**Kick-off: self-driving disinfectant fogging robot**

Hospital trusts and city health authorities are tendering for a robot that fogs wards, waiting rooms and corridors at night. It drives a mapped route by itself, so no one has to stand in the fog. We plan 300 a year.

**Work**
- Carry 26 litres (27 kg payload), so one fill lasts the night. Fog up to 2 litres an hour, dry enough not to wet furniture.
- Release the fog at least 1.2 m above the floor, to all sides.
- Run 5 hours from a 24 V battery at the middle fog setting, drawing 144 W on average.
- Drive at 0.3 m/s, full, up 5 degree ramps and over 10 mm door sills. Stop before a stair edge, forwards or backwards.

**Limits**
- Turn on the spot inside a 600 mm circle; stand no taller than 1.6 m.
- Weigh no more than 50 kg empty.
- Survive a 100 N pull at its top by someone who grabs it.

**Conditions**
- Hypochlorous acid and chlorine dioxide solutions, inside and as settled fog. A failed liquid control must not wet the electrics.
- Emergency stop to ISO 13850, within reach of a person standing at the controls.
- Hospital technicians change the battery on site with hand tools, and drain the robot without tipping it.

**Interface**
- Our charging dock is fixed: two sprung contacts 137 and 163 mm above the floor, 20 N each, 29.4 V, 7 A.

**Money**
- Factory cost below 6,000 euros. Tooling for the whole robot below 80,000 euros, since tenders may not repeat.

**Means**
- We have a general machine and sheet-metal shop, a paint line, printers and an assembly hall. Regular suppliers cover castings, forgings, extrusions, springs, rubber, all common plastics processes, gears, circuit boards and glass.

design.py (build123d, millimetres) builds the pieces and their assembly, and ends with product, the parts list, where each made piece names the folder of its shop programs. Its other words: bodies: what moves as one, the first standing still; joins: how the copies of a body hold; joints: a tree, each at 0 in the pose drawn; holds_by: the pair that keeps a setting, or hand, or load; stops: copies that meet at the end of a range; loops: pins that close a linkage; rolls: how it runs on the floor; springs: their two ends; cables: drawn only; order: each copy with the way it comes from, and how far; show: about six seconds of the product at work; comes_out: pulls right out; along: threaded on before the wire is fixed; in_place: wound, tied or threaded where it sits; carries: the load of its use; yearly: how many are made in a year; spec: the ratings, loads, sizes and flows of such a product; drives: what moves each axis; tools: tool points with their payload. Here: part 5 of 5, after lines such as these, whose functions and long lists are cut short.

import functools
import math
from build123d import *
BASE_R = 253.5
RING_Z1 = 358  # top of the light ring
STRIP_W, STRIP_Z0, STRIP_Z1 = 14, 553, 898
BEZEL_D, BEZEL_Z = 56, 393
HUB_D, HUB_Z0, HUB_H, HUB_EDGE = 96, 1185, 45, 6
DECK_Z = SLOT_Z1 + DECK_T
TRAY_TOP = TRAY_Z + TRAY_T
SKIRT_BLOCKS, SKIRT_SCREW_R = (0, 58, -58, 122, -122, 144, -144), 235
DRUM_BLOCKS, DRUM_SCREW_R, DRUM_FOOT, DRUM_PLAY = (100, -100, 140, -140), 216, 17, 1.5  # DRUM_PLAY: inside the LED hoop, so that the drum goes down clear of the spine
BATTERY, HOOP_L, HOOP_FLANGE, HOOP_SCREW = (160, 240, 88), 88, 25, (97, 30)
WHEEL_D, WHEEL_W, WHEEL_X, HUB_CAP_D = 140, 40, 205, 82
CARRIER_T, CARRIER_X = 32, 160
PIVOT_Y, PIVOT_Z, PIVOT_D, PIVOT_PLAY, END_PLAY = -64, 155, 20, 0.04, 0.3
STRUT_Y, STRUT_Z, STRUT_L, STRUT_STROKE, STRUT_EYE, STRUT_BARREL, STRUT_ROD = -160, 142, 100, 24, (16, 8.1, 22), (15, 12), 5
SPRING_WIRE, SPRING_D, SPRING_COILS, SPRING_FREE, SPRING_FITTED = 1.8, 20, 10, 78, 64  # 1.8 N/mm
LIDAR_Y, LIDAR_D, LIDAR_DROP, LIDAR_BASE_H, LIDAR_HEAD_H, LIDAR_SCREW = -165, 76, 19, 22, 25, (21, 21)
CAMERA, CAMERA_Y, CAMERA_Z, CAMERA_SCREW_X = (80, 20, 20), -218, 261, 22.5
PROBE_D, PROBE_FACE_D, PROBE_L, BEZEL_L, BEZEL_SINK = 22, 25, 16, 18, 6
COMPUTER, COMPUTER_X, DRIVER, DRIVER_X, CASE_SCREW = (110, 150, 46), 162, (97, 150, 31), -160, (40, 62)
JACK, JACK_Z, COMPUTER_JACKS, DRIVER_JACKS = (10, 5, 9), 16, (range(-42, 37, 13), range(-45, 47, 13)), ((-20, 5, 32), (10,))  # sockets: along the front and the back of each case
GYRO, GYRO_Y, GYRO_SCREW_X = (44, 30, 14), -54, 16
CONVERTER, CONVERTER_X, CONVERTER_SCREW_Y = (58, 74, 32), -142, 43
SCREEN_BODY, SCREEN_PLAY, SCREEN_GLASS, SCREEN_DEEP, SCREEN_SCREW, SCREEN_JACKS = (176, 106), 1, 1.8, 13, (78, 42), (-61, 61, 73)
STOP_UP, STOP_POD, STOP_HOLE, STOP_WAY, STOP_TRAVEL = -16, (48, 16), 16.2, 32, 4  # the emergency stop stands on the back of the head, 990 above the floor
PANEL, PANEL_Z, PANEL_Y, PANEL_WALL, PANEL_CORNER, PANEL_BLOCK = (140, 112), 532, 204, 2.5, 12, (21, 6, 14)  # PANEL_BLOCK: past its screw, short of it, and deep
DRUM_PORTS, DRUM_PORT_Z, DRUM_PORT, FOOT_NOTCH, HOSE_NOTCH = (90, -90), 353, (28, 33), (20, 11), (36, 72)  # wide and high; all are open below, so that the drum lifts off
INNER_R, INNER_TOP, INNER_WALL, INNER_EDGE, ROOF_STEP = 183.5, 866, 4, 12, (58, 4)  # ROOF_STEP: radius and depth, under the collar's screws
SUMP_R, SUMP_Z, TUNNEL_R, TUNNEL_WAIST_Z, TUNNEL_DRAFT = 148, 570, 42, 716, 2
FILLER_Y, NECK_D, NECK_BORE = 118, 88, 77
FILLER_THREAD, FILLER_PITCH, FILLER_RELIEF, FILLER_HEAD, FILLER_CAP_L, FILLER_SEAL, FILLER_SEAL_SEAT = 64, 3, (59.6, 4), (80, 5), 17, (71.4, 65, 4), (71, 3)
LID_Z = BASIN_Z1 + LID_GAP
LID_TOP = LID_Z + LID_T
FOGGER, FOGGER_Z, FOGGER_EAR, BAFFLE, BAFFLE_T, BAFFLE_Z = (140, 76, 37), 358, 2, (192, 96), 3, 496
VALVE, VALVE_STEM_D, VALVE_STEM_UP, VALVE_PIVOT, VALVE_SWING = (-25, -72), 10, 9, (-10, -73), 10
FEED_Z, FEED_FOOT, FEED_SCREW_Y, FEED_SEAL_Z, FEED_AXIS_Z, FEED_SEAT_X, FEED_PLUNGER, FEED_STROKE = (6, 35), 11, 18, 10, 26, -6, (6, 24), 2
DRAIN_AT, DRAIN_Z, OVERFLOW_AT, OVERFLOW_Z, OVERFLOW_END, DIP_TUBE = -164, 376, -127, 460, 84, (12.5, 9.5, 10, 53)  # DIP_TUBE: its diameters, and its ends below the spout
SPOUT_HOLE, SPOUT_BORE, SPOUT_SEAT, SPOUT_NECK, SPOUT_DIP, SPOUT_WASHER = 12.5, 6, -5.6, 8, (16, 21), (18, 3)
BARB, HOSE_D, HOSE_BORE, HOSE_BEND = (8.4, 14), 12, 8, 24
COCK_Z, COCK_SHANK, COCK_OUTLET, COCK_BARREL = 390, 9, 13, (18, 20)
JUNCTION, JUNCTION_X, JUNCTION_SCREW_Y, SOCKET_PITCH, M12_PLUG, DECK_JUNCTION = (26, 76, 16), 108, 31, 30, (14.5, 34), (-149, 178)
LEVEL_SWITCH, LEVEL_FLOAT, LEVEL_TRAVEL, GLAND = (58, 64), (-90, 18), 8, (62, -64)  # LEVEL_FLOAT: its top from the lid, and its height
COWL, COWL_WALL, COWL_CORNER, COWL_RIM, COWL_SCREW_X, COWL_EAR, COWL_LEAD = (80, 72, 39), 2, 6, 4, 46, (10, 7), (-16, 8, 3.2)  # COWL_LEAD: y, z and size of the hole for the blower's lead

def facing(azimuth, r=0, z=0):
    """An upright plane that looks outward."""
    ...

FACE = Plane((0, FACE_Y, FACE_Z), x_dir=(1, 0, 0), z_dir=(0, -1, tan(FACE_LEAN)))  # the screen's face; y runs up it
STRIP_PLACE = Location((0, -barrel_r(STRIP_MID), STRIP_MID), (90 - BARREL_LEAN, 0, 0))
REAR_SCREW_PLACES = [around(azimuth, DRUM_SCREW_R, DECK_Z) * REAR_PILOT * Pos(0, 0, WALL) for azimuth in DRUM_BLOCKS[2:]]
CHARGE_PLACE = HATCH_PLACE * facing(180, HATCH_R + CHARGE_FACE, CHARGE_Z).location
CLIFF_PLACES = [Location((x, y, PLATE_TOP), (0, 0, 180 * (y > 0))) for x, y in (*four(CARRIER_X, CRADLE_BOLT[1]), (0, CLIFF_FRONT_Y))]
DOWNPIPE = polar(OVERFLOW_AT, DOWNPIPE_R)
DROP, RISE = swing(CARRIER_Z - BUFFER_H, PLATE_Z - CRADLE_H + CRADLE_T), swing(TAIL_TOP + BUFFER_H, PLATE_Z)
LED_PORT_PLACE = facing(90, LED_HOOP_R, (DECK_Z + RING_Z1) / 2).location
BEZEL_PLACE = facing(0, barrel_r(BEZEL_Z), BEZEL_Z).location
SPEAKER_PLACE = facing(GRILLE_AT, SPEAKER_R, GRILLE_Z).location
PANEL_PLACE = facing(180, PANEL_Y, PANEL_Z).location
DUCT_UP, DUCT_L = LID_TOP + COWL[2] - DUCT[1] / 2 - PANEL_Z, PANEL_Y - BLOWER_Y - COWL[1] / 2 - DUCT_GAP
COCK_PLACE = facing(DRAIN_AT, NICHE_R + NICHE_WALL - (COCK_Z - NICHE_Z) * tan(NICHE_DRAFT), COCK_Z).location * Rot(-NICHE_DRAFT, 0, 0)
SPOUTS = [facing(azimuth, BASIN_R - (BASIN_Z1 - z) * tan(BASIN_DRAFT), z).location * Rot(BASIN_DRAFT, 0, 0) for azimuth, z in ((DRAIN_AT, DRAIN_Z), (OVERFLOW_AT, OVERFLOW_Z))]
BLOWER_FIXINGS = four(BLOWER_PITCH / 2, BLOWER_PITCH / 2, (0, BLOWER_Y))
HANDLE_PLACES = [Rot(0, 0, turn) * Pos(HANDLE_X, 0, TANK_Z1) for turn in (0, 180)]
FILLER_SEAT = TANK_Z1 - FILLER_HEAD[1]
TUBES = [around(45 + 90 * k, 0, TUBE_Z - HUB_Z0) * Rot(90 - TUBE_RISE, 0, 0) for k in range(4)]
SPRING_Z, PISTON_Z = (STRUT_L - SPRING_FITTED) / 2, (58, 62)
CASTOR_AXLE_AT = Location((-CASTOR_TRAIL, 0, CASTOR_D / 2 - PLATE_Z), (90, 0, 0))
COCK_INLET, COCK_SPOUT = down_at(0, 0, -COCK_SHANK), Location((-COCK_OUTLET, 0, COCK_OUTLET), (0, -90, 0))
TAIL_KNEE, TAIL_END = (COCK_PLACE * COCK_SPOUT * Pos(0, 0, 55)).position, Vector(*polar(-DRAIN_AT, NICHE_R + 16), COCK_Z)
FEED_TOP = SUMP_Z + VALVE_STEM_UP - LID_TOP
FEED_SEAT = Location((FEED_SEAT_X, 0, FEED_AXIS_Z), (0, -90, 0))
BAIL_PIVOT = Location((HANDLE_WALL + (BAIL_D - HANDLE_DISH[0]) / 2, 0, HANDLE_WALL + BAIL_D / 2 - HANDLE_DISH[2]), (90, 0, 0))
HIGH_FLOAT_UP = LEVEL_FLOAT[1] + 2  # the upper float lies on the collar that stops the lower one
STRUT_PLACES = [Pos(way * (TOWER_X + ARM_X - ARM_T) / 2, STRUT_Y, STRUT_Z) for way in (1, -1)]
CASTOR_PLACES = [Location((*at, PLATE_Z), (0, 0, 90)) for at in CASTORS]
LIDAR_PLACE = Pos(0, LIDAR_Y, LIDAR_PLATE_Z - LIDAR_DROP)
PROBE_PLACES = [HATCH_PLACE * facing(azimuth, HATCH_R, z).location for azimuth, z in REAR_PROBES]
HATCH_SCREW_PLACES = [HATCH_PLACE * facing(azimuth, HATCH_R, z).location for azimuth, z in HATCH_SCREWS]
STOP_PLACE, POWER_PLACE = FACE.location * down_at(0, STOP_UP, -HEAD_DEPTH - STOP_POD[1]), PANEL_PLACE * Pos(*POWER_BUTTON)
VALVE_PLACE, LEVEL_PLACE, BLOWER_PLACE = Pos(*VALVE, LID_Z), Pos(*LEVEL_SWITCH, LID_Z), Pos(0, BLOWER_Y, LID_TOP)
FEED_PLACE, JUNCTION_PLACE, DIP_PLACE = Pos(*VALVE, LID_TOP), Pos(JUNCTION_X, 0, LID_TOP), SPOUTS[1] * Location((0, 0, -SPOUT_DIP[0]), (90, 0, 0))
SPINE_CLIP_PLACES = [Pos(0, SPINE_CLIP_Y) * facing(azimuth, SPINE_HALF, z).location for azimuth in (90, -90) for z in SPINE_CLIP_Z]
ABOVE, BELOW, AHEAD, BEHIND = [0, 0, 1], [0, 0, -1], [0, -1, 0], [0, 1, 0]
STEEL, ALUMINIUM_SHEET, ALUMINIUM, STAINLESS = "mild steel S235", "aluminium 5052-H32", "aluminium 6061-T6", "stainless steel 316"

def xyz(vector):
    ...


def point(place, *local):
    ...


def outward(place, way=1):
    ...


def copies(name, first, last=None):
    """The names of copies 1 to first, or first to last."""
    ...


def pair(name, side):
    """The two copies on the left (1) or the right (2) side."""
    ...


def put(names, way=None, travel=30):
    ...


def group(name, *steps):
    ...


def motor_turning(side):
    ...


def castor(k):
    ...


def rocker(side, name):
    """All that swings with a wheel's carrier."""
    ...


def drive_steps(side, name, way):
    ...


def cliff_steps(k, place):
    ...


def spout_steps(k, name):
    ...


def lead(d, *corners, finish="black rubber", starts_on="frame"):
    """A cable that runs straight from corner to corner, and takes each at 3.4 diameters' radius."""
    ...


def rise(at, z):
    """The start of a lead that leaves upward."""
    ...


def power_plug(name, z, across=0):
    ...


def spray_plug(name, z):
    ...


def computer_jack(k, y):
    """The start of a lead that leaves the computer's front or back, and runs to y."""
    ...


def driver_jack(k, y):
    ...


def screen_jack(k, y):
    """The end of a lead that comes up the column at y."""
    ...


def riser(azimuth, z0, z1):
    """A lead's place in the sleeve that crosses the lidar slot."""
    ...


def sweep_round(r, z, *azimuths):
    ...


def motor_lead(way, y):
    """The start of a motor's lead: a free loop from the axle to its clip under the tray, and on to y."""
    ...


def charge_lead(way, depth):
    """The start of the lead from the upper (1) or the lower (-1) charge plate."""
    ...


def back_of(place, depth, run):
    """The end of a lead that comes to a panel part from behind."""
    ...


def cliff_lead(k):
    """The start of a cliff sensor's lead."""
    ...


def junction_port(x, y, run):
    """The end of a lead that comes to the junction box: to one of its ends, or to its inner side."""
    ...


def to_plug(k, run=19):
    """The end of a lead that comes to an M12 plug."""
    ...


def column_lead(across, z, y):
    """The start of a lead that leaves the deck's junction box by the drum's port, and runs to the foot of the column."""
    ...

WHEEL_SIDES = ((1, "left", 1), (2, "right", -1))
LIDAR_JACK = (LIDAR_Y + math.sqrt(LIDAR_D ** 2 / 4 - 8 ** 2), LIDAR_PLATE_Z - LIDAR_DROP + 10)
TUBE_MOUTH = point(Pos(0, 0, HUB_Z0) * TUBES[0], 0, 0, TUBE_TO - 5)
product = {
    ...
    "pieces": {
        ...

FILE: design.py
        **{name: {"bought": size, "material": STAINLESS, "finish": "stainless steel"} for name, size in {  # in the basin, under the fog, and in the damp air of the drum
            "Blower screw": "ISO7380 M4x12", "Atomiser screw": "ISO7380 M5x12", "Hanger screw": "ISO7380 M5x20", "Lid screw": "ISO7380 M5x20", "Feed valve screw": "ISO7380 M4x20", "Junction screw": "ISO7380 M4x25",
            "Deck screw, thread lock": "ISO7380 M8x16", "Board screw, thread lock": "ISO7380 M3x6", "Converter stud": "STUD M4x12", "Converter nut": "ISO10511 M4", "Hood stud": "STUD M4x12", "Hood nut": "ISO10511 M4",
            "Back screw": "ISO7380 M3x8", "Screen screw": "ISO7380 M3x8", "Spine screw, thread lock": "ISO7380 M4x8", "Foot screw, thread lock": "ISO7380 M6x10", "Basin post screw, thread lock": "ISO7380 M5x12",
            "Cover screw": "ISO7380 M4x12", "Niche screw": "ISO7380 M4x40", "Drum screw": "ISO7380 M4x20", "Deck junction screw": "ISO7380 M4x20", "Cowl screw": "ISO7380 M4x16", "Handle screw": "ISO7380 M5x16",
            "Tie screw, nylon patch": "ISO7380 M4x25", "Rear shoulder screw": "TAPPING 4.2x16", "Panel screw": "TAPPING 4.2x22"}.items()},
    },
    "bodies": {
        "frame": [],
        **{f"{name} carrier": rocker(k, name) for k, name, _ in WHEEL_SIDES},
        **{f"{name} wheel": motor_turning(k) for k, name, _ in WHEEL_SIDES},
        **{f"{name} strut": [f"Strut barrel-{k}", f"Strut spring-{k}"] for k, name, _ in WHEEL_SIDES},
        **{f"{name} strut rod": [f"Strut rod-{k}"] for k, name, _ in WHEEL_SIDES},
        **{f"bail {k}": [f"Handle bail-{k}"] for k in (1, 2)},
        **{f"castor {part} {k}": [f"Castor {part}-{k}"] for part in ("fork", "wheel") for k in range(1, 5)},
        "lidar head": ["Lidar rotor-1", "Lidar head-1"],
        "impeller": ["Blower impeller-1"],
        "valve arm": ["Float valve arm-1"],
        "level float": ["Level switch float-1"],
        "high float": ["Level switch float-2"],
        "stop head": ["Stop button head-1"],
        "power cap": ["Power button cap-1"],
        "feed plunger": ["Feed valve plunger-1"],
        "cock plug": ["Drain cock plug-1"],
        "filler cap": ["Filler cap-1"],
    },
    "joins": [
        *[[block_name, cover, "glue"] for cover, names in {
            "Skirt-1": copies("Skirt block", len(SKIRT_BLOCKS)),
            "Base shell-1": [*copies("Shell block", 4), *copies("Hatch block", 4), "Camera window-1"],
            "Rear cover-1": ["Charge block-1"],
            "Front shell-1": [*copies("Shoulder block", 4), *copies("Head block", 4), "Light strip-1", "Sonar bezel-1", "Speaker holder-1"],
            "Touch screen-1": ["Screen seal-1"],
            "Head back-1": ["Stop pod-1"],
            "Rear panel-1": ["Duct gasket-1"],
            "Blower cowl-1": ["Cowl gasket-1"],
            "Lower drum-1": [*copies("Drum block", 4), "Tie block-1", *copies("Panel block", 2), "Shoulder seal-1"],
            "Downpipe-1": ["Base plate-1", "Downpipe seal-1"],
            "Deck-1": ["LED hoop-1"],
            "LED hoop-1": ["LED tape-1"],
            "Spine-1": ["LED bar-1", *copies("Spine clip", 4)],
            "Battery hoop-1": copies("Battery pad", 4),
            "Tank cover-1": ["Tank shell-1", "Backing ring-1"],
            "Outlet hub-1": [*copies("Outlet tube", 4), "Fog pipe-1"]}.items() for block_name in names],
        *[[name, seat, "press"] for seat, names in {
            **{f"Wheel carrier-{k}": [*pair("Pivot bush", k), *pair("Arm dowel", k)] for k in (1, 2)},
            **{f"Charge plate-{k}": [f"Charge stud-{3 - k}", f"Charge stud-{5 - k}"] for k in (1, 2)},
            **{f"Cliff bracket-{k}": pair("Bracket nut", k) for k in range(1, 6)},
            "Board tray-1": [*copies("Board standoff", 4), *copies("Clip nut", 2)],
            "Deck-1": [*copies("Board standoff", 5, 8), *copies("Converter stud", 2), *copies("Hood stud", 2)],
            "Sensor mount-1": copies("Mount nut", 4),
            "Spine-1": copies("Spine nut", 6),
            "Screen bracket-1": copies("Back standoff", 4),
            "Sonar bezel-1": ["Front sonar-1"],
            "Drain hose-1": ["Spout-1", "Drain cock body-1"],
            "Drain tail hose-1": ["Drain cock body-1"],
            "Overflow hose-1": ["Spout-2"],
            "Dip hose-1": ["Spout-2"],
            "Filler neck-1": ["Filler seal-1", "Neck gasket-1"],
            "Tank grommet-1": ["Tank valve-1"],
            "Inner tank-1": ["Tank grommet-1"]}.items() for name in names],
        *[[name, "Pipe seal-1", "press"] for name in ("Fog pipe-1", "Pipe socket-1")],  # the pipe is a push fit, held by its weight and the O-ring's friction
        *[[name, wall, "snap"] for name, wall in (("Port plug-1", "Front shell-1"), ("Rear sonar-1", "Rear cover-1"), ("Rear sonar-2", "Rear cover-1"), ("Lead grommet-1", "LED hoop-1"))],
        ["Spine-1", "Spine foot-1", "weld"],
        ["Pipe socket-1", "Basin lid-1", "weld"],
        ["Filler neck-1", "Inner tank-1", "weld"],
        *[[f"Hose clip-{k}", name, "clamp"] for k, name in enumerate(("Drain hose-1", "Overflow hose-1", "Drain hose-1", "Drain tail hose-1", "Dip hose-1"), 1)],
        *[[name, "Inner tank-1", "crimp"] for name in copies("Rivet nut", 4)],
        *[["Baffle-1", name, "weld"] for name in copies("Hanger", 2)],
        ["Inner tank-1", "Lower drum-1", "rests"],  # its sump, its lug and the pipe keep it in place; its valve shuts as it is lifted off
    ],
    "joints": [
        *[{"name": f"{name} suspension", "type": "hinge", "on": "frame", "moves": f"{name} carrier", "at": [way * CARRIER_X, PIVOT_Y, PIVOT_Z], "axis": [1, 0, 0], "range": [DROP, RISE], "holds_by": "load"} for _, name, way in WHEEL_SIDES],
        *[{"name": f"{name} strut", "type": "hinge", "on": "frame", "moves": f"{name} strut", "at": point(STRUT_PLACES[k - 1], 0, 0, STRUT_L), "axis": [1, 0, 0]} for k, name, _ in WHEEL_SIDES],
        *[{"name": f"{name} strut stroke", "type": "slide", "on": f"{name} strut", "moves": f"{name} strut rod", "at": point(STRUT_PLACES[k - 1], 0, 0, PISTON_Z[0]), "axis": ABOVE, "range": [-STRUT_STROKE / 2, STRUT_STROKE / 2]}
          for k, name, _ in WHEEL_SIDES],
        *[{"name": f"{name} wheel", "type": "hinge", "on": f"{name} carrier", "moves": f"{name} wheel", "at": [way * WHEEL_X, 0, WHEEL_D / 2], "axis": [1, 0, 0]} for _, name, way in WHEEL_SIDES],
        *[{"name": f"castor swivel {k}", "type": "hinge", "on": on, "moves": f"castor fork {k}", "at": xyz(place.position), "axis": ABOVE}
          for k, (place, on) in enumerate(zip(CASTOR_PLACES, ("left carrier", "frame", "right carrier", "frame")), 1)],
        *[{"name": f"castor roll {k}", "type": "hinge", "on": f"castor fork {k}", "moves": f"castor wheel {k}", "at": xyz((place * CASTOR_AXLE_AT).position), "axis": [1, 0, 0]} for k, place in enumerate(CASTOR_PLACES, 1)],
        {"name": "lidar", "type": "hinge", "on": "frame", "moves": "lidar head", "at": point(LIDAR_PLACE, 0, 0, LIDAR_BASE_H), "axis": ABOVE},
        {"name": "blower", "type": "hinge", "on": "frame", "moves": "impeller", "at": xyz(BLOWER_PLACE.position), "axis": ABOVE},
        {"name": "float valve", "type": "hinge", "on": "frame", "moves": "valve arm", "at": point(VALVE_PLACE, VALVE_PIVOT[0], 0, VALVE_PIVOT[1]), "axis": BEHIND, "range": [0, VALVE_SWING], "holds_by": "load"},
        {"name": "level switch", "type": "slide", "on": "frame", "moves": "level float", "at": point(LEVEL_PLACE, 0, 0, LEVEL_FLOAT[0]), "axis": BELOW, "range": [0, LEVEL_TRAVEL], "holds_by": "load"},
        {"name": "high level switch", "type": "slide", "on": "frame", "moves": "high float", "at": point(LEVEL_PLACE, 0, 0, LEVEL_FLOAT[0] + HIGH_FLOAT_UP), "axis": ABOVE, "range": [0, LEVEL_TRAVEL], "holds_by": "load"},
        *[{"name": f"handle {k}", "type": "hinge", "on": "frame", "moves": f"bail {k}", "at": point(place * BAIL_PIVOT, 0, 0, 0), "axis": outward(place * BAIL_PIVOT), "range": [0, 90], "holds_by": "hand"} for k, place in enumerate(HANDLE_PLACES, 1)],
        {"name": "stop button", "type": "slide", "on": "frame", "moves": "stop head", "at": xyz(STOP_PLACE.position), "axis": outward(STOP_PLACE, -1), "range": [0, STOP_TRAVEL], "holds_by": ["Stop button head-1", "Stop button body-1"]},
        {"name": "power button", "type": "slide", "on": "frame", "moves": "power cap", "at": xyz(POWER_PLACE.position), "axis": AHEAD, "range": [0, 2.5], "holds_by": ["Power button cap-1", "Power button body-1"]},
        {"name": "feed valve", "type": "slide", "on": "frame", "moves": "feed plunger", "at": point(FEED_PLACE * FEED_SEAT, 0, 0, 0), "axis": [-1, 0, 0], "range": [0, FEED_STROKE], "holds_by": ["Feed valve plunger-1", "Feed valve body-1"]},
        {"name": "drain cock", "type": "hinge", "on": "frame", "moves": "cock plug", "at": point(COCK_PLACE, 0, 0, COCK_OUTLET), "axis": outward(COCK_PLACE), "holds_by": ["Drain cock plug-1", "Drain cock body-1"]},
        {"name": "filler cap", "type": "screw", "on": "frame", "moves": "filler cap", "at": [0, FILLER_Y, FILLER_SEAT], "axis": ABOVE, "pitch": FILLER_PITCH, "range": [0, 1800], "comes_out": True},
    ],
    "stops": [
        *[{"joint": f"{name} suspension", "at": at, "between": [buffer_name, stop_name]} for k, name, _ in WHEEL_SIDES for at, buffer_name, stop_name in zip((RISE, DROP), pair("Rocker buffer", k), ("Base plate-1", f"Lower cradle-{k}"))],
        *[{"joint": "feed valve", "at": at, "between": ["Feed valve plunger-1", "Feed valve body-1"]} for at in (0, FEED_STROKE)],
        {"joint": "filler cap", "at": 0, "between": ["Filler cap-1", "Filler neck-1"]},
        *[{"joint": "float valve", "at": at, "between": ["Float valve arm-1", "Float valve body-1"]} for at in (0, VALVE_SWING)],
        *[{"joint": joint, "at": at, "between": [f"Level switch float-{k}", "Level switch stem-1"]} for k, joint in ((1, "level switch"), (2, "high level switch")) for at in (0, LEVEL_TRAVEL)],
        *[{"joint": f"handle {k}", "at": at, "between": [f"Handle bail-{k}", f"Handle dish-{k}"]} for k in (1, 2) for at in (0, 90)],
        *[{"joint": "stop button", "at": at, "between": ["Stop button head-1", "Stop button body-1"]} for at in (0, STOP_TRAVEL)],
        *[{"joint": "power button", "at": at, "between": ["Power button cap-1", "Power button body-1"]} for at in (0, 2.5)],
    ],
    "loops": [{"between": [f"{name} strut rod", f"{name} carrier"], "at": xyz(STRUT_PLACES[k - 1].position), "axis": [1, 0, 0]} for k, name, _ in WHEEL_SIDES],
    "springs": [{"copy": f"Strut spring-{k}", "from": [f"{name} strut rod", point(STRUT_PLACES[k - 1], 0, 0, SPRING_Z)], "to": [f"{name} strut", point(STRUT_PLACES[k - 1], 0, 0, SPRING_Z + SPRING_FITTED)]} for k, name, _ in WHEEL_SIDES],
    "drives": [
        *[{"joint": f"{name} wheel", "by": [f"Motor stator-{k}", f"Motor magnet ring-{k}"], "rated": 4, "peak": 10, "speed": 245} for k, name, _ in WHEEL_SIDES],  # 0.3 m/s
        {"joint": "lidar", "by": ["Lidar base-1", "Lidar rotor-1"], "rated": 0.01, "peak": 0.02, "speed": 3600},
        {"joint": "blower", "by": ["Blower housing-1", "Blower impeller-1"], "rated": 0.002, "peak": 0.004, "speed": 27000},
    ],
    "rolls": {"along": AHEAD, "wheels": [*[[f"{name} wheel", f"Tyre-{k}"] for k, name, _ in WHEEL_SIDES], *[[f"castor roll {k}", f"Castor wheel-{k}"] for k in range(1, 5)]]},
    "tools": [{"on": "Inner tank-1", "at": [0, 0, (SUMP_Z + INNER_TOP) / 2], "payload_kg": 27}],
    "carries": [{"on": ["Inner tank-1"], "newtons": 265}],
    # Supply rails
    #   battery, 24 V, 30 A fuse: from the pack to the power board; charged with 29.4 V, 7 A from the two plates through a fuse and an ideal diode. The board reports the volts of pack and plates
    #   24 V switched, 5 A fuse: through the power button; feeds the power board's regulators and relay coils and, fused at 2 A, the spray board's regulator, LED tape and bar
    #   24 V behind the stop, 20 A: two relays in series, each coil fed by one of the stop button's break contacts; feeds the motor driver (2 x 7 A peak) and, fused at 10 A, the spray board.
    #     A third relay, whose coil hangs on the second stop contact too, charges the rail through a resistor, and opens again once the second has closed.
    #     The board's controller reads both contacts and the rail behind each relay,
    #     and after a stop or a stuck relay keeps both coils off until the robot is restarted at its screen
    #   34 V, 3.3 A: converter, switched by the spray board while the lower float is up; feeds the atomiser. Blower and feed valve have a switch each, behind a 1 A fuse; the upper float opens the valve's
    #   12 V, 2 A: power board, for the computer, which feeds camera, gyroscope, cliff sensors and rear sonars through their data leads. 12 V, 1 A: spray board, for screen and speaker
    #   5 V, 0.6 A: power board, for the lidar. 5 V, 0.1 A: spray board, for its controller and the front sonar
    # Each motor's lead holds three phases, Hall and encoder wires, and goes to the driver. Driver (CAN), both boards (RS485) and screen (Ethernet) talk to the computer.
    # Atomiser, blower, level switch and feed valve meet in the lid's junction box, which has one plug for the 34 V and one for the rest, 0.13 A a pin at most.
    # The five leads that rise from the chassis are plugged there while it is open. Above the deck they unplug at the spray board, the power button and the deck's junction box.
    "cables": [
        lead(6, (62, BATTERY[1] / 2, 165), (62, 146, 165), (62, 146, 262), *power_plug("battery", 262)[::-1], finish="red rubber"),  # battery
        lead(3.5, *charge_lead(1, 55), (24, 190, 252), (42, 100, 252), *power_plug("charge", 252, 2.5)[::-1], finish="red rubber"),
        lead(3.5, *charge_lead(-1, 72), (22, 178, 246), (36, 96, 246), *power_plug("charge", 246, -2.5)[::-1]),
        lead(6, *power_plug("drive", 243), (-72, 138, 235), *driver_jack(0, 138)[::-1], finish="red rubber"),
        lead(6, *motor_lead(1, -138), *driver_jack(1, -138)[::-1], starts_on="left carrier"),
        lead(6, *motor_lead(-1, -138), *driver_jack(0, -138)[::-1], starts_on="right carrier"),
        lead(4, *power_plug("computer", 275), (COMPUTER_X + COMPUTER_JACKS[1][0], 98, 275), *computer_jack(0, 98)[::-1]),
        lead(3, *power_plug("lidar", 260), (-8, -90, LIDAR_JACK[1]), (-8, *LIDAR_JACK)),
        lead(3, *computer_jack(0, -87), (0, -87, TRAY_TOP + 7), (0, GYRO_Y - GYRO[1] / 2, TRAY_TOP + 7)),  # gyroscope
        lead(4, *computer_jack(1, -125), *driver_jack(2, -125)[::-1], finish="violet rubber"),  # CAN
        lead(4, *computer_jack(2, -110), (146, -110, 265), (70, -70, 275), (8, -90, LIDAR_JACK[1]), (8, *LIDAR_JACK)),  # lidar data
        lead(4, *computer_jack(3, -128), (159, -128, 272), (66, CAMERA_Y - CAMERA[1] / 2, CAMERA_Z), (CAMERA[0] / 2, CAMERA_Y - CAMERA[1] / 2, CAMERA_Z)),  # camera
        lead(3, *cliff_lead(0), (198, -142, 190), *computer_jack(6, -142)[::-1]),
        lead(3, *cliff_lead(1), (207, 132, 190), *computer_jack(7, 128)[::-1]),
        lead(3, *cliff_lead(2), (-160, -165, 192), (-135, -186, 190), (135, -186, 190), (185, -150, 192), *computer_jack(5, -150)[::-1]),
        lead(3, *cliff_lead(3), (-160, 139, 290), (194, 122, 290), *computer_jack(6, 122)[::-1]),  # over the battery's way out
        lead(3, *cliff_lead(4), (0, -172, 180), (132, -182, 182), (172, -156, 182), *computer_jack(4, -156)[::-1]),
        lead(3, *power_plug("bus", 262), (181, 100, 262), *computer_jack(5, 100)[::-1], finish="violet rubber"),  # RS485
        lead(3, *computer_jack(4, 140), (150, 176, 232), *back_of(PROBE_PLACES[0], PROBE_L, 20)),
        lead(3, *computer_jack(3, 166), (50, 196, 222), *back_of(PROBE_PLACES[1], PROBE_L, 24)),
        lead(6, *power_plug("spray", 250), (-12, 105, 252), *riser(0, 256, 385), (92, 135, 385), *spray_plug("riser", 385)[::-1], finish="red rubber"),
        lead(4, *power_plug("stop", 262), (-26, 80, 268), *riser(-72, 272, 408), *to_plug(2, 25), finish="yellow rubber"),
        lead(4, *column_lead(-4, DRUM_PORT_Z - 4, -206), (SCREEN_JACKS[0], -206, 962), *[point(STOP_PLACE, x, 6.6, -31) for x in (-30, -5.8)], finish="yellow rubber"),
        lead(4, *power_plug("switch", 284), (20, 100, 280), *riser(72, 276, 412), (70, 158, 425), (70, 158, 465), *[point(POWER_PLACE, 0, y, -39) for y in (-33, -9)]),  # its bow lets the panel come off
        lead(4, *computer_jack(2, 152), *riser(144, 236, 372), *sweep_round(172, 372, 150, 120), (150, 20, 384), *spray_plug("bus", 384)[::-1], finish="violet rubber"),  # RS485
        lead(4, *computer_jack(1, 142), (60, 168, 208), *riser(216, 208, 420), *to_plug(3, 37), finish="blue rubber"),  # Ethernet
        lead(4, *column_lead(4, DRUM_PORT_Z + 4, -200), *screen_jack(0, -200), finish="blue rubber"),
        lead(4, *spray_plug("screen", 372), (160, -4, 370), (188, -2, DRUM_PORT_Z + 10), *sweep_round(211, DRUM_PORT_Z + 9, 87, 66, 48, 32), (SCREEN_JACKS[1], -200, DRUM_PORT_Z + 9), *screen_jack(1, -200)),
        lead(3, *[point(SPEAKER_PLACE, x, 0, -24) for x in (-20, -60)], (SCREEN_JACKS[1], -207, 450), (SCREEN_JACKS[1], -207, 880), *screen_jack(2, -206)),  # speaker
        lead(3, *spray_plug("ring", 362), (192, 4, DRUM_PORT_Z), (215, 0, (DECK_Z + RING_Z1) / 2), point(LED_PORT_PLACE, 0, 0, 1.5)),
        lead(3, *spray_plug("strip", 366), (184, -4, DRUM_PORT_Z), *sweep_round(211, DRUM_PORT_Z - 1, 88, 66, 48, 32, 22), (50, -222, 372), (28, -222, 500), (0, -216, 530), (0, -216, STRIP_Z0 + 10)),
        lead(3, *spray_plug("sonar", 358), (186, -30, 356), (186, -2, DRUM_PORT_Z - 5), *sweep_round(211, DRUM_PORT_Z - 6, 89, 66, 48, 32, 22), (50, -219, 356), (30, -219, BEZEL_Z), *back_of(BEZEL_PLACE, BEZEL_SINK + PROBE_L, 12)),
        lead(5, *spray_plug("converter", 398), *sweep_round(148, 398, 118, 148, 180, -148, -122), (CONVERTER_X, 68, DECK_Z + 18), (CONVERTER_X, CONVERTER[1] / 2, DECK_Z + 18), finish="red rubber"),
        lead(5, (CONVERTER_X, -CONVERTER[1] / 2, DECK_Z + 18), (CONVERTER_X, -70, DECK_Z + 18), *sweep_round(165, LID_TOP + JUNCTION[2] / 2, -60, -30, 0, 30, 60), (174, -50, LID_TOP + JUNCTION[2] / 2), *to_plug(1)),  # 34 V
        lead(5, *spray_plug("lid", 392), (150, -88, 392), (150, -88, 450), (174, SOCKET_PITCH / 2, 490), *to_plug(0)),
        lead(5, (GLAND[0], -FOGGER[1] / 2, FOGGER_Z + 18), (*GLAND, FOGGER_Z + 18), (*GLAND, 552), (JUNCTION_X, -72, 540), *junction_port(0, -JUNCTION[1] / 2, 8)),  # atomiser
        lead(3, *[point(BLOWER_PLACE, x, *COWL_LEAD[:2]) for x in (25, JUNCTION_X)], junction_port(0, JUNCTION[1] / 2, 0)[1]),  # blower
        lead(3, *rise((*LEVEL_SWITCH, LID_Z + 12), 548), *junction_port(-JUNCTION[0] / 2, 18, 25)),
        lead(3, *[point(FEED_PLACE, -30, y, FEED_AXIS_Z) for y in (-9, -34)], (25, -100, 545), (48, -45, 535), *junction_port(-JUNCTION[0] / 2, -18, 25)),  # feed valve
    ],
    "order": [
        put("Base plate-1"),
        *[step for k, place in enumerate(CLIFF_PLACES, 1) for step in cliff_steps(k, place)],
        *[step for side in WHEEL_SIDES for step in drive_steps(*side)],
        put(copies("Lower cradle", 2), BELOW, 110), put([*copies("Cradle bolt, thread lock", 8), *copies("Bracket bolt, thread lock", 2)], BELOW, 110),
        put(copies("Frame post", 4), ABOVE, 80), put(copies("Post screw, thread lock", 4), BELOW, 120),
        *[put(castor(k), BELOW, 110) for k in range(1, 5)],
        put(copies("Castor screw, thread lock", 16), BELOW, 110),
        group("hoop", put("Battery hoop-1"), put(copies("Battery pad", 4), BELOW, 100)),
        put("Battery-1", ABOVE, 80), put("@hoop", ABOVE, 110), put("Battery stop-1", BEHIND, 140), put("Battery stop-2", ABOVE, 110), put(copies("Bracket screw, thread lock", 8), ABOVE, 110),
        group("skirt", put("Skirt-1"), put(copies("Skirt block", len(SKIRT_BLOCKS)), ABOVE, 40)),
        put("@skirt", ABOVE, 140), put(copies("Skirt screw", len(SKIRT_BLOCKS)), BELOW, 40),
        group("tray", put("Board tray-1"), put(copies("Board standoff", 4), BELOW), put(copies("Clip nut", 2), ABOVE), put(copies("Lead clip", 2), BELOW), put(copies("Clip screw", 2), BELOW),
              put(["Navigation computer-1", "Motor driver-1", "Gyroscope-1", "Power board-1"], ABOVE),
              put(copies("Case screw, thread lock", 10), BELOW), put(copies("Board screw, thread lock", 4), ABOVE, 60)),
        put("@tray", ABOVE), put(copies("Frame post", 5, 8), ABOVE, 60),
        group("base shell", put("Base shell-1"), put("Camera window-1", AHEAD), put(copies("Shell block", 4), BELOW, 200), put(copies("Hatch block", 4), AHEAD, 40)),
        put("@base shell", ABOVE, 220),
        group("charge contacts", put("Charge plate-1"), put(["Charge stud-2", "Charge stud-4"], outward(CHARGE_PLACE))),
        group("return contact", put("Charge plate-2"), put(["Charge stud-1", "Charge stud-3"], outward(CHARGE_PLACE))),
        group("rear cover", put("Rear cover-1"), put("Charge block-1", outward(CHARGE_PLACE, -1), 40), put("@charge contacts", outward(CHARGE_PLACE)), put("@return contact", outward(CHARGE_PLACE)),
              *[put(names, outward(CHARGE_PLACE, -1)) for names in (copies("Charge nut", 4), *[[f"Ring terminal-{k}", f"Terminal sleeve-{k}"] for k in (1, 2)], copies("Terminal nut", 2))],
              *[put(f"Rear sonar-{k}", outward(place)) for k, place in enumerate(PROBE_PLACES, 1)]),
        group("sensors", put("Sensor mount-1"), put(copies("Mount nut", 4), BELOW, 50), put("Depth camera-1", AHEAD), put(copies("Camera screw, thread lock", 2), BEHIND, 110),
              put(["Lidar base-1", "Lidar rotor-1", "Lidar head-1"], ABOVE), put(copies("Lidar screw", 4), BELOW, 40)),
        group("lidar plate", put("Lidar plate-1"), put("@sensors", BELOW, 40), put(copies("Mount screw, thread lock", 4), ABOVE, 40)),
        put("@lidar plate", ABOVE, 70), put(copies("Shell screw", 4), ABOVE, 50), put([*copies("Deck post", 4), "Riser sleeve-1"], ABOVE, 40),
        put("Downpipe-1", ABOVE, 250), put("Downpipe seal-1", ABOVE),
        group("bracket", put("Screen bracket-1"), put(copies("Back standoff", 4), outward(FACE.location))),
        group("screen", put("Touch screen-1"), put("Screen seal-1", outward(FACE.location, -1))),
        group("head back", put("Head back-1"), put("Stop pod-1", outward(STOP_PLACE)), put(["Stop button body-1", "Stop button head-1"], outward(STOP_PLACE)),
              *[put(name, outward(STOP_PLACE, -1)) for name in ("Stop button nut-1", "Stop button contacts-1")]),
        group("spine", put("Spine foot-1"), put("Spine-1", ABOVE), put(copies("Spine nut", 6), AHEAD), put("LED bar-1", AHEAD),
              *[put(f"Spine clip-{k}", outward(place)) for k, place in enumerate(SPINE_CLIP_PLACES, 1)]),
        group("light hoop", put("LED hoop-1"), put("Lead grommet-1", outward(LED_PORT_PLACE)), {"put": ["LED tape-1"], "in_place": "wound"}),
        group("panel", put("Rear panel-1"), put("Duct gasket-1", AHEAD), put(["Power button body-1", "Power button cap-1"], BEHIND, 50), put("Power button nut-1", AHEAD, 100), put("Power button socket-1", AHEAD, 70)),
        group("drum", put("Lower drum-1"), *[put(f"Drum block-{k}", outward(facing(azimuth).location)) for k, azimuth in enumerate(DRUM_BLOCKS, 1)], put("Tie block-1", AHEAD),
              put(copies("Panel block", 2), AHEAD), {"put": ["Shoulder seal-1"], "in_place": "wound"}),
        group("drain cock", put(["Drain cock body-1", "Drain cock plug-1"]), group("tail", put("Drain tail hose-1"), put("Hose clip-4", outward(COCK_PLACE * COCK_SPOUT, -1))), put("@tail", outward(COCK_PLACE * COCK_SPOUT))),
        group("niche", put("Drain niche-1"), put("@drain cock", outward(COCK_PLACE), 70), put("Drain cock nut-1", outward(COCK_PLACE, -1))),
        group("speaker", put("Speaker holder-1"), put("Speaker-1", outward(SPEAKER_PLACE, -1)), put(copies("Speaker screw", 4), outward(SPEAKER_PLACE, -1), 50)),
        group("front shell", put("Front shell-1"), put(copies("Shoulder block", 4), BELOW, 40), put(copies("Head block", 4), outward(FACE.location, -1)), put("Light strip-1", outward(STRIP_PLACE)),
              put("Sonar bezel-1", AHEAD), put("Front sonar-1", AHEAD), put("@speaker", outward(SPEAKER_PLACE, -1), 80), put("Port plug-1", [-1, 0, 0])),
        group("basin", put("Basin-1"), *[step for k, name in ((1, "Drain"), (2, "Overflow")) for step in spout_steps(k, name)], put("Hose clip-3", outward(COCK_PLACE)),
              group("dip", put("Dip hose-1"), put("Hose clip-5", outward(DIP_PLACE, -1))), {"put": ["@dip"], "path": [outward(DIP_PLACE, 14), outward(SPOUTS[1], -40), [0, 0, 130]]}),
        group("atomiser", put("Ultrasonic atomiser-1"), put(copies("Hanger", 2), ABOVE, 70), put(copies("Atomiser screw", 2), BELOW), put("Baffle-1", ABOVE)),
        group("feed valve", put(["Feed valve body-1", "Feed valve plunger-1"]), put("Stem seal-1", BELOW)),
        group("cowl", put("Blower cowl-1"), put("Cowl gasket-1", BELOW)),
        group("lid", put("Basin lid-1"), put("Pipe socket-1", ABOVE), put("Pipe seal-1", ABOVE), put(["Float valve body-1", "Float valve arm-1"], BELOW, 110), put("Float valve nut-1", ABOVE, 50),
              put(["Level switch stem-1", *copies("Level switch float", 2)], BELOW, 120), put("Cable gland-1", BELOW, 130), put(["Blower housing-1", "Blower impeller-1"], ABOVE, 60),
              *[{"put": [f"Blower screw-{k}"], "path": [[0, 0, 13], [math.copysign(10, x), 0, 0], [0, 0, 50]]} for k, (x, _) in enumerate(BLOWER_FIXINGS, 1)],
              put("@cowl", ABOVE, 50), put("@feed valve", ABOVE, 50), put("Junction box-1", ABOVE, 60), put([*copies("Cowl screw", 2), *copies("Feed valve screw", 2), *copies("Junction screw", 2)], ABOVE, 70),
              put("@atomiser", BELOW, 130), put(copies("Hanger screw", 2), ABOVE, 80)),

        group("deck", put("Deck-1"), put([*copies("Board standoff", 5, 8), *copies("Converter stud", 2), *copies("Hood stud", 2)], BELOW), put(["Spray board-1", "Converter-1", "Deck junction box-1"], ABOVE),
              put([*copies("Board screw, thread lock", 5, 8), *copies("Converter nut", 2), *copies("Deck junction screw", 2)], ABOVE, 60), put("@light hoop", ABOVE, 60),
              put(copies("Basin post", 6), ABOVE, 100), put(copies("Basin post screw, thread lock", 6), BELOW), put("@spine", ABOVE, 300), put(copies("Foot screw, thread lock", 4), BELOW)),
        put("@deck", ABOVE, 60), put(copies("Deck screw, thread lock", 4), ABOVE, 300), put(["Stop plug-1", "Network plug-1", "Board hood-1"], ABOVE, 200), put(copies("Hood nut", 2), ABOVE, 200),
        put("Light ring-1", ABOVE, 620), put("@basin", ABOVE, 440), {"put": ["@niche"], "path": [outward(COCK_PLACE, BARB[1] - 1), [0, 0, 200]]}, put(copies("Niche screw", 2), ABOVE, 200),
        put("Basin gasket-1", ABOVE), put("@lid", ABOVE, 180), put(copies("Lid screw", 6), ABOVE, 80), put(["Lid plug-1", "Atomiser plug-1"], [1, 0, 0]),
        {"put": ["@front shell"], "path": [[0, 0, 26], [0, -260, 0]]}, put(copies("Cover screw", 4), ABOVE, 260),
        {"put": ["@bracket"], "path": [outward(FACE.location, -4), [0, 150, 0]]}, put(copies("Head screw", 4), outward(FACE.location, -1)), put(copies("Spine screw, thread lock", 4), BEHIND, 80),
        put("@screen", outward(FACE.location)), put(copies("Screen screw", 4), outward(FACE.location, -1)), {"put": ["@head back"], "path": [outward(FACE.location, -20), [0, 60, 0]]}, put(copies("Back screw", 4), outward(FACE.location, -1)),
        {"put": ["@drum"], "path": [[0, 0.4, 4], [0, 0, 56], [0, 3.6, 67], [0, 6, 10], [0, 0, 115], [0, 420, 0]]}, put(copies("Drum screw", 4), ABOVE, 280),
        {"put": copies("Tie screw, nylon patch", 2), "path": [[0, 80, 0], [0, 0, 60]]},
        {"put": ["Rear shoulder-1"], "path": [[0, 0, 250], [0, 320, 0]]}, *[put(f"Rear shoulder screw-{k}", outward(place)) for k, place in enumerate(REAR_SCREW_PLACES, 1)],
        put("@panel", BEHIND, 100), put(copies("Panel screw", 2), BEHIND),
        put("@rear cover", BEHIND, 50), *[put(f"Rear cover screw-{k}", outward(place)) for k, place in enumerate(HATCH_SCREW_PLACES, 1)],
        group("tank shell", put("Tank cover-1"), put("Backing ring-1", BELOW), put("Pipe collar-1", ABOVE), put(copies("Collar screw", 6), ABOVE, 40), put("Tank shell-1", BELOW)),
        group("tank valve", put("Tank valve-1"), put("Stem seal-2", BELOW)),
        group("tank", put("Inner tank-1"), put("Filler neck-1", ABOVE), put(copies("Rivet nut", 4), ABOVE), put("Tank grommet-1", BELOW), put("@tank valve", BELOW, 40), put(["Filler seal-1", "Neck gasket-1"], ABOVE),
              put("@tank shell", ABOVE, 280), *[put([f"Handle dish-{k}", f"Handle bail-{k}"], ABOVE, 40) for k in (1, 2)], put(copies("Handle screw", 4), ABOVE, 50)),
        {"put": ["@tank"], "path": [[0, 0, 50], [0, 450, 0]]},
        put("Filler cap-1", ABOVE, 60),
        group("fog head", put("Outlet hub-1"), *[put(f"Outlet tube-{k}", outward(place)) for k, place in enumerate(TUBES, 1)], put("Fog pipe-1", BELOW)),
        put("@fog head", ABOVE, 700),
    ],
    "show": [
        {"move": {"power button": 2.5}, "seconds": 0.3},
        {"light": True, "move": {"roll": -300, "lidar": 720}, "seconds": 1.5},
        {"move": {**{f"castor swivel {k}": 180 for k in range(1, 5)}, "lidar": 1080}, "seconds": 0.8},
        {"move": {"roll": 600, "lidar": 2880, "blower": 7200, "feed valve": FEED_STROKE, "float valve": VALVE_SWING}, "seconds": 3.4, "steady": True},
    ],
    "spec": {"size": [2 * BASE_R, None, HUB_Z0 + HUB_H], "grams": 48000, "volts": 24, "watts": 144, "run_hours": 5,
             "flows": [{"of": "air", "in": point(PANEL_PLACE, 0, DUCT_UP, -PANEL_WALL / 2), "out": TUBE_MOUTH},
                       {"of": "water", "in": point(FEED_PLACE, 0, 0, FEED_TOP - 2), "out": point(VALVE_PLACE, 0, 12, VALVE_PIVOT[1] - 10),
                        "open": {"feed valve": FEED_STROKE, "float valve": VALVE_SWING}, "shut": {"feed valve": 0, "float valve": VALVE_SWING}, "bore": 2},
                       {"of": "water", "in": point(SPOUTS[0], 0, 2 - SPOUT_DIP[1], -SPOUT_DIP[0]), "out": xyz(TAIL_END + (TAIL_KNEE - TAIL_END).normalized() * 2), "open": {"drain cock": 90}, "shut": {"drain cock": 0}, "bore": 5},
                       {"of": "water", "in": point(DIP_PLACE, 0, 0, DIP_TUBE[3] - 2), "out": [*xyz(DOWNPIPE), OVERFLOW_END + 2], "bore": 5}]},
}
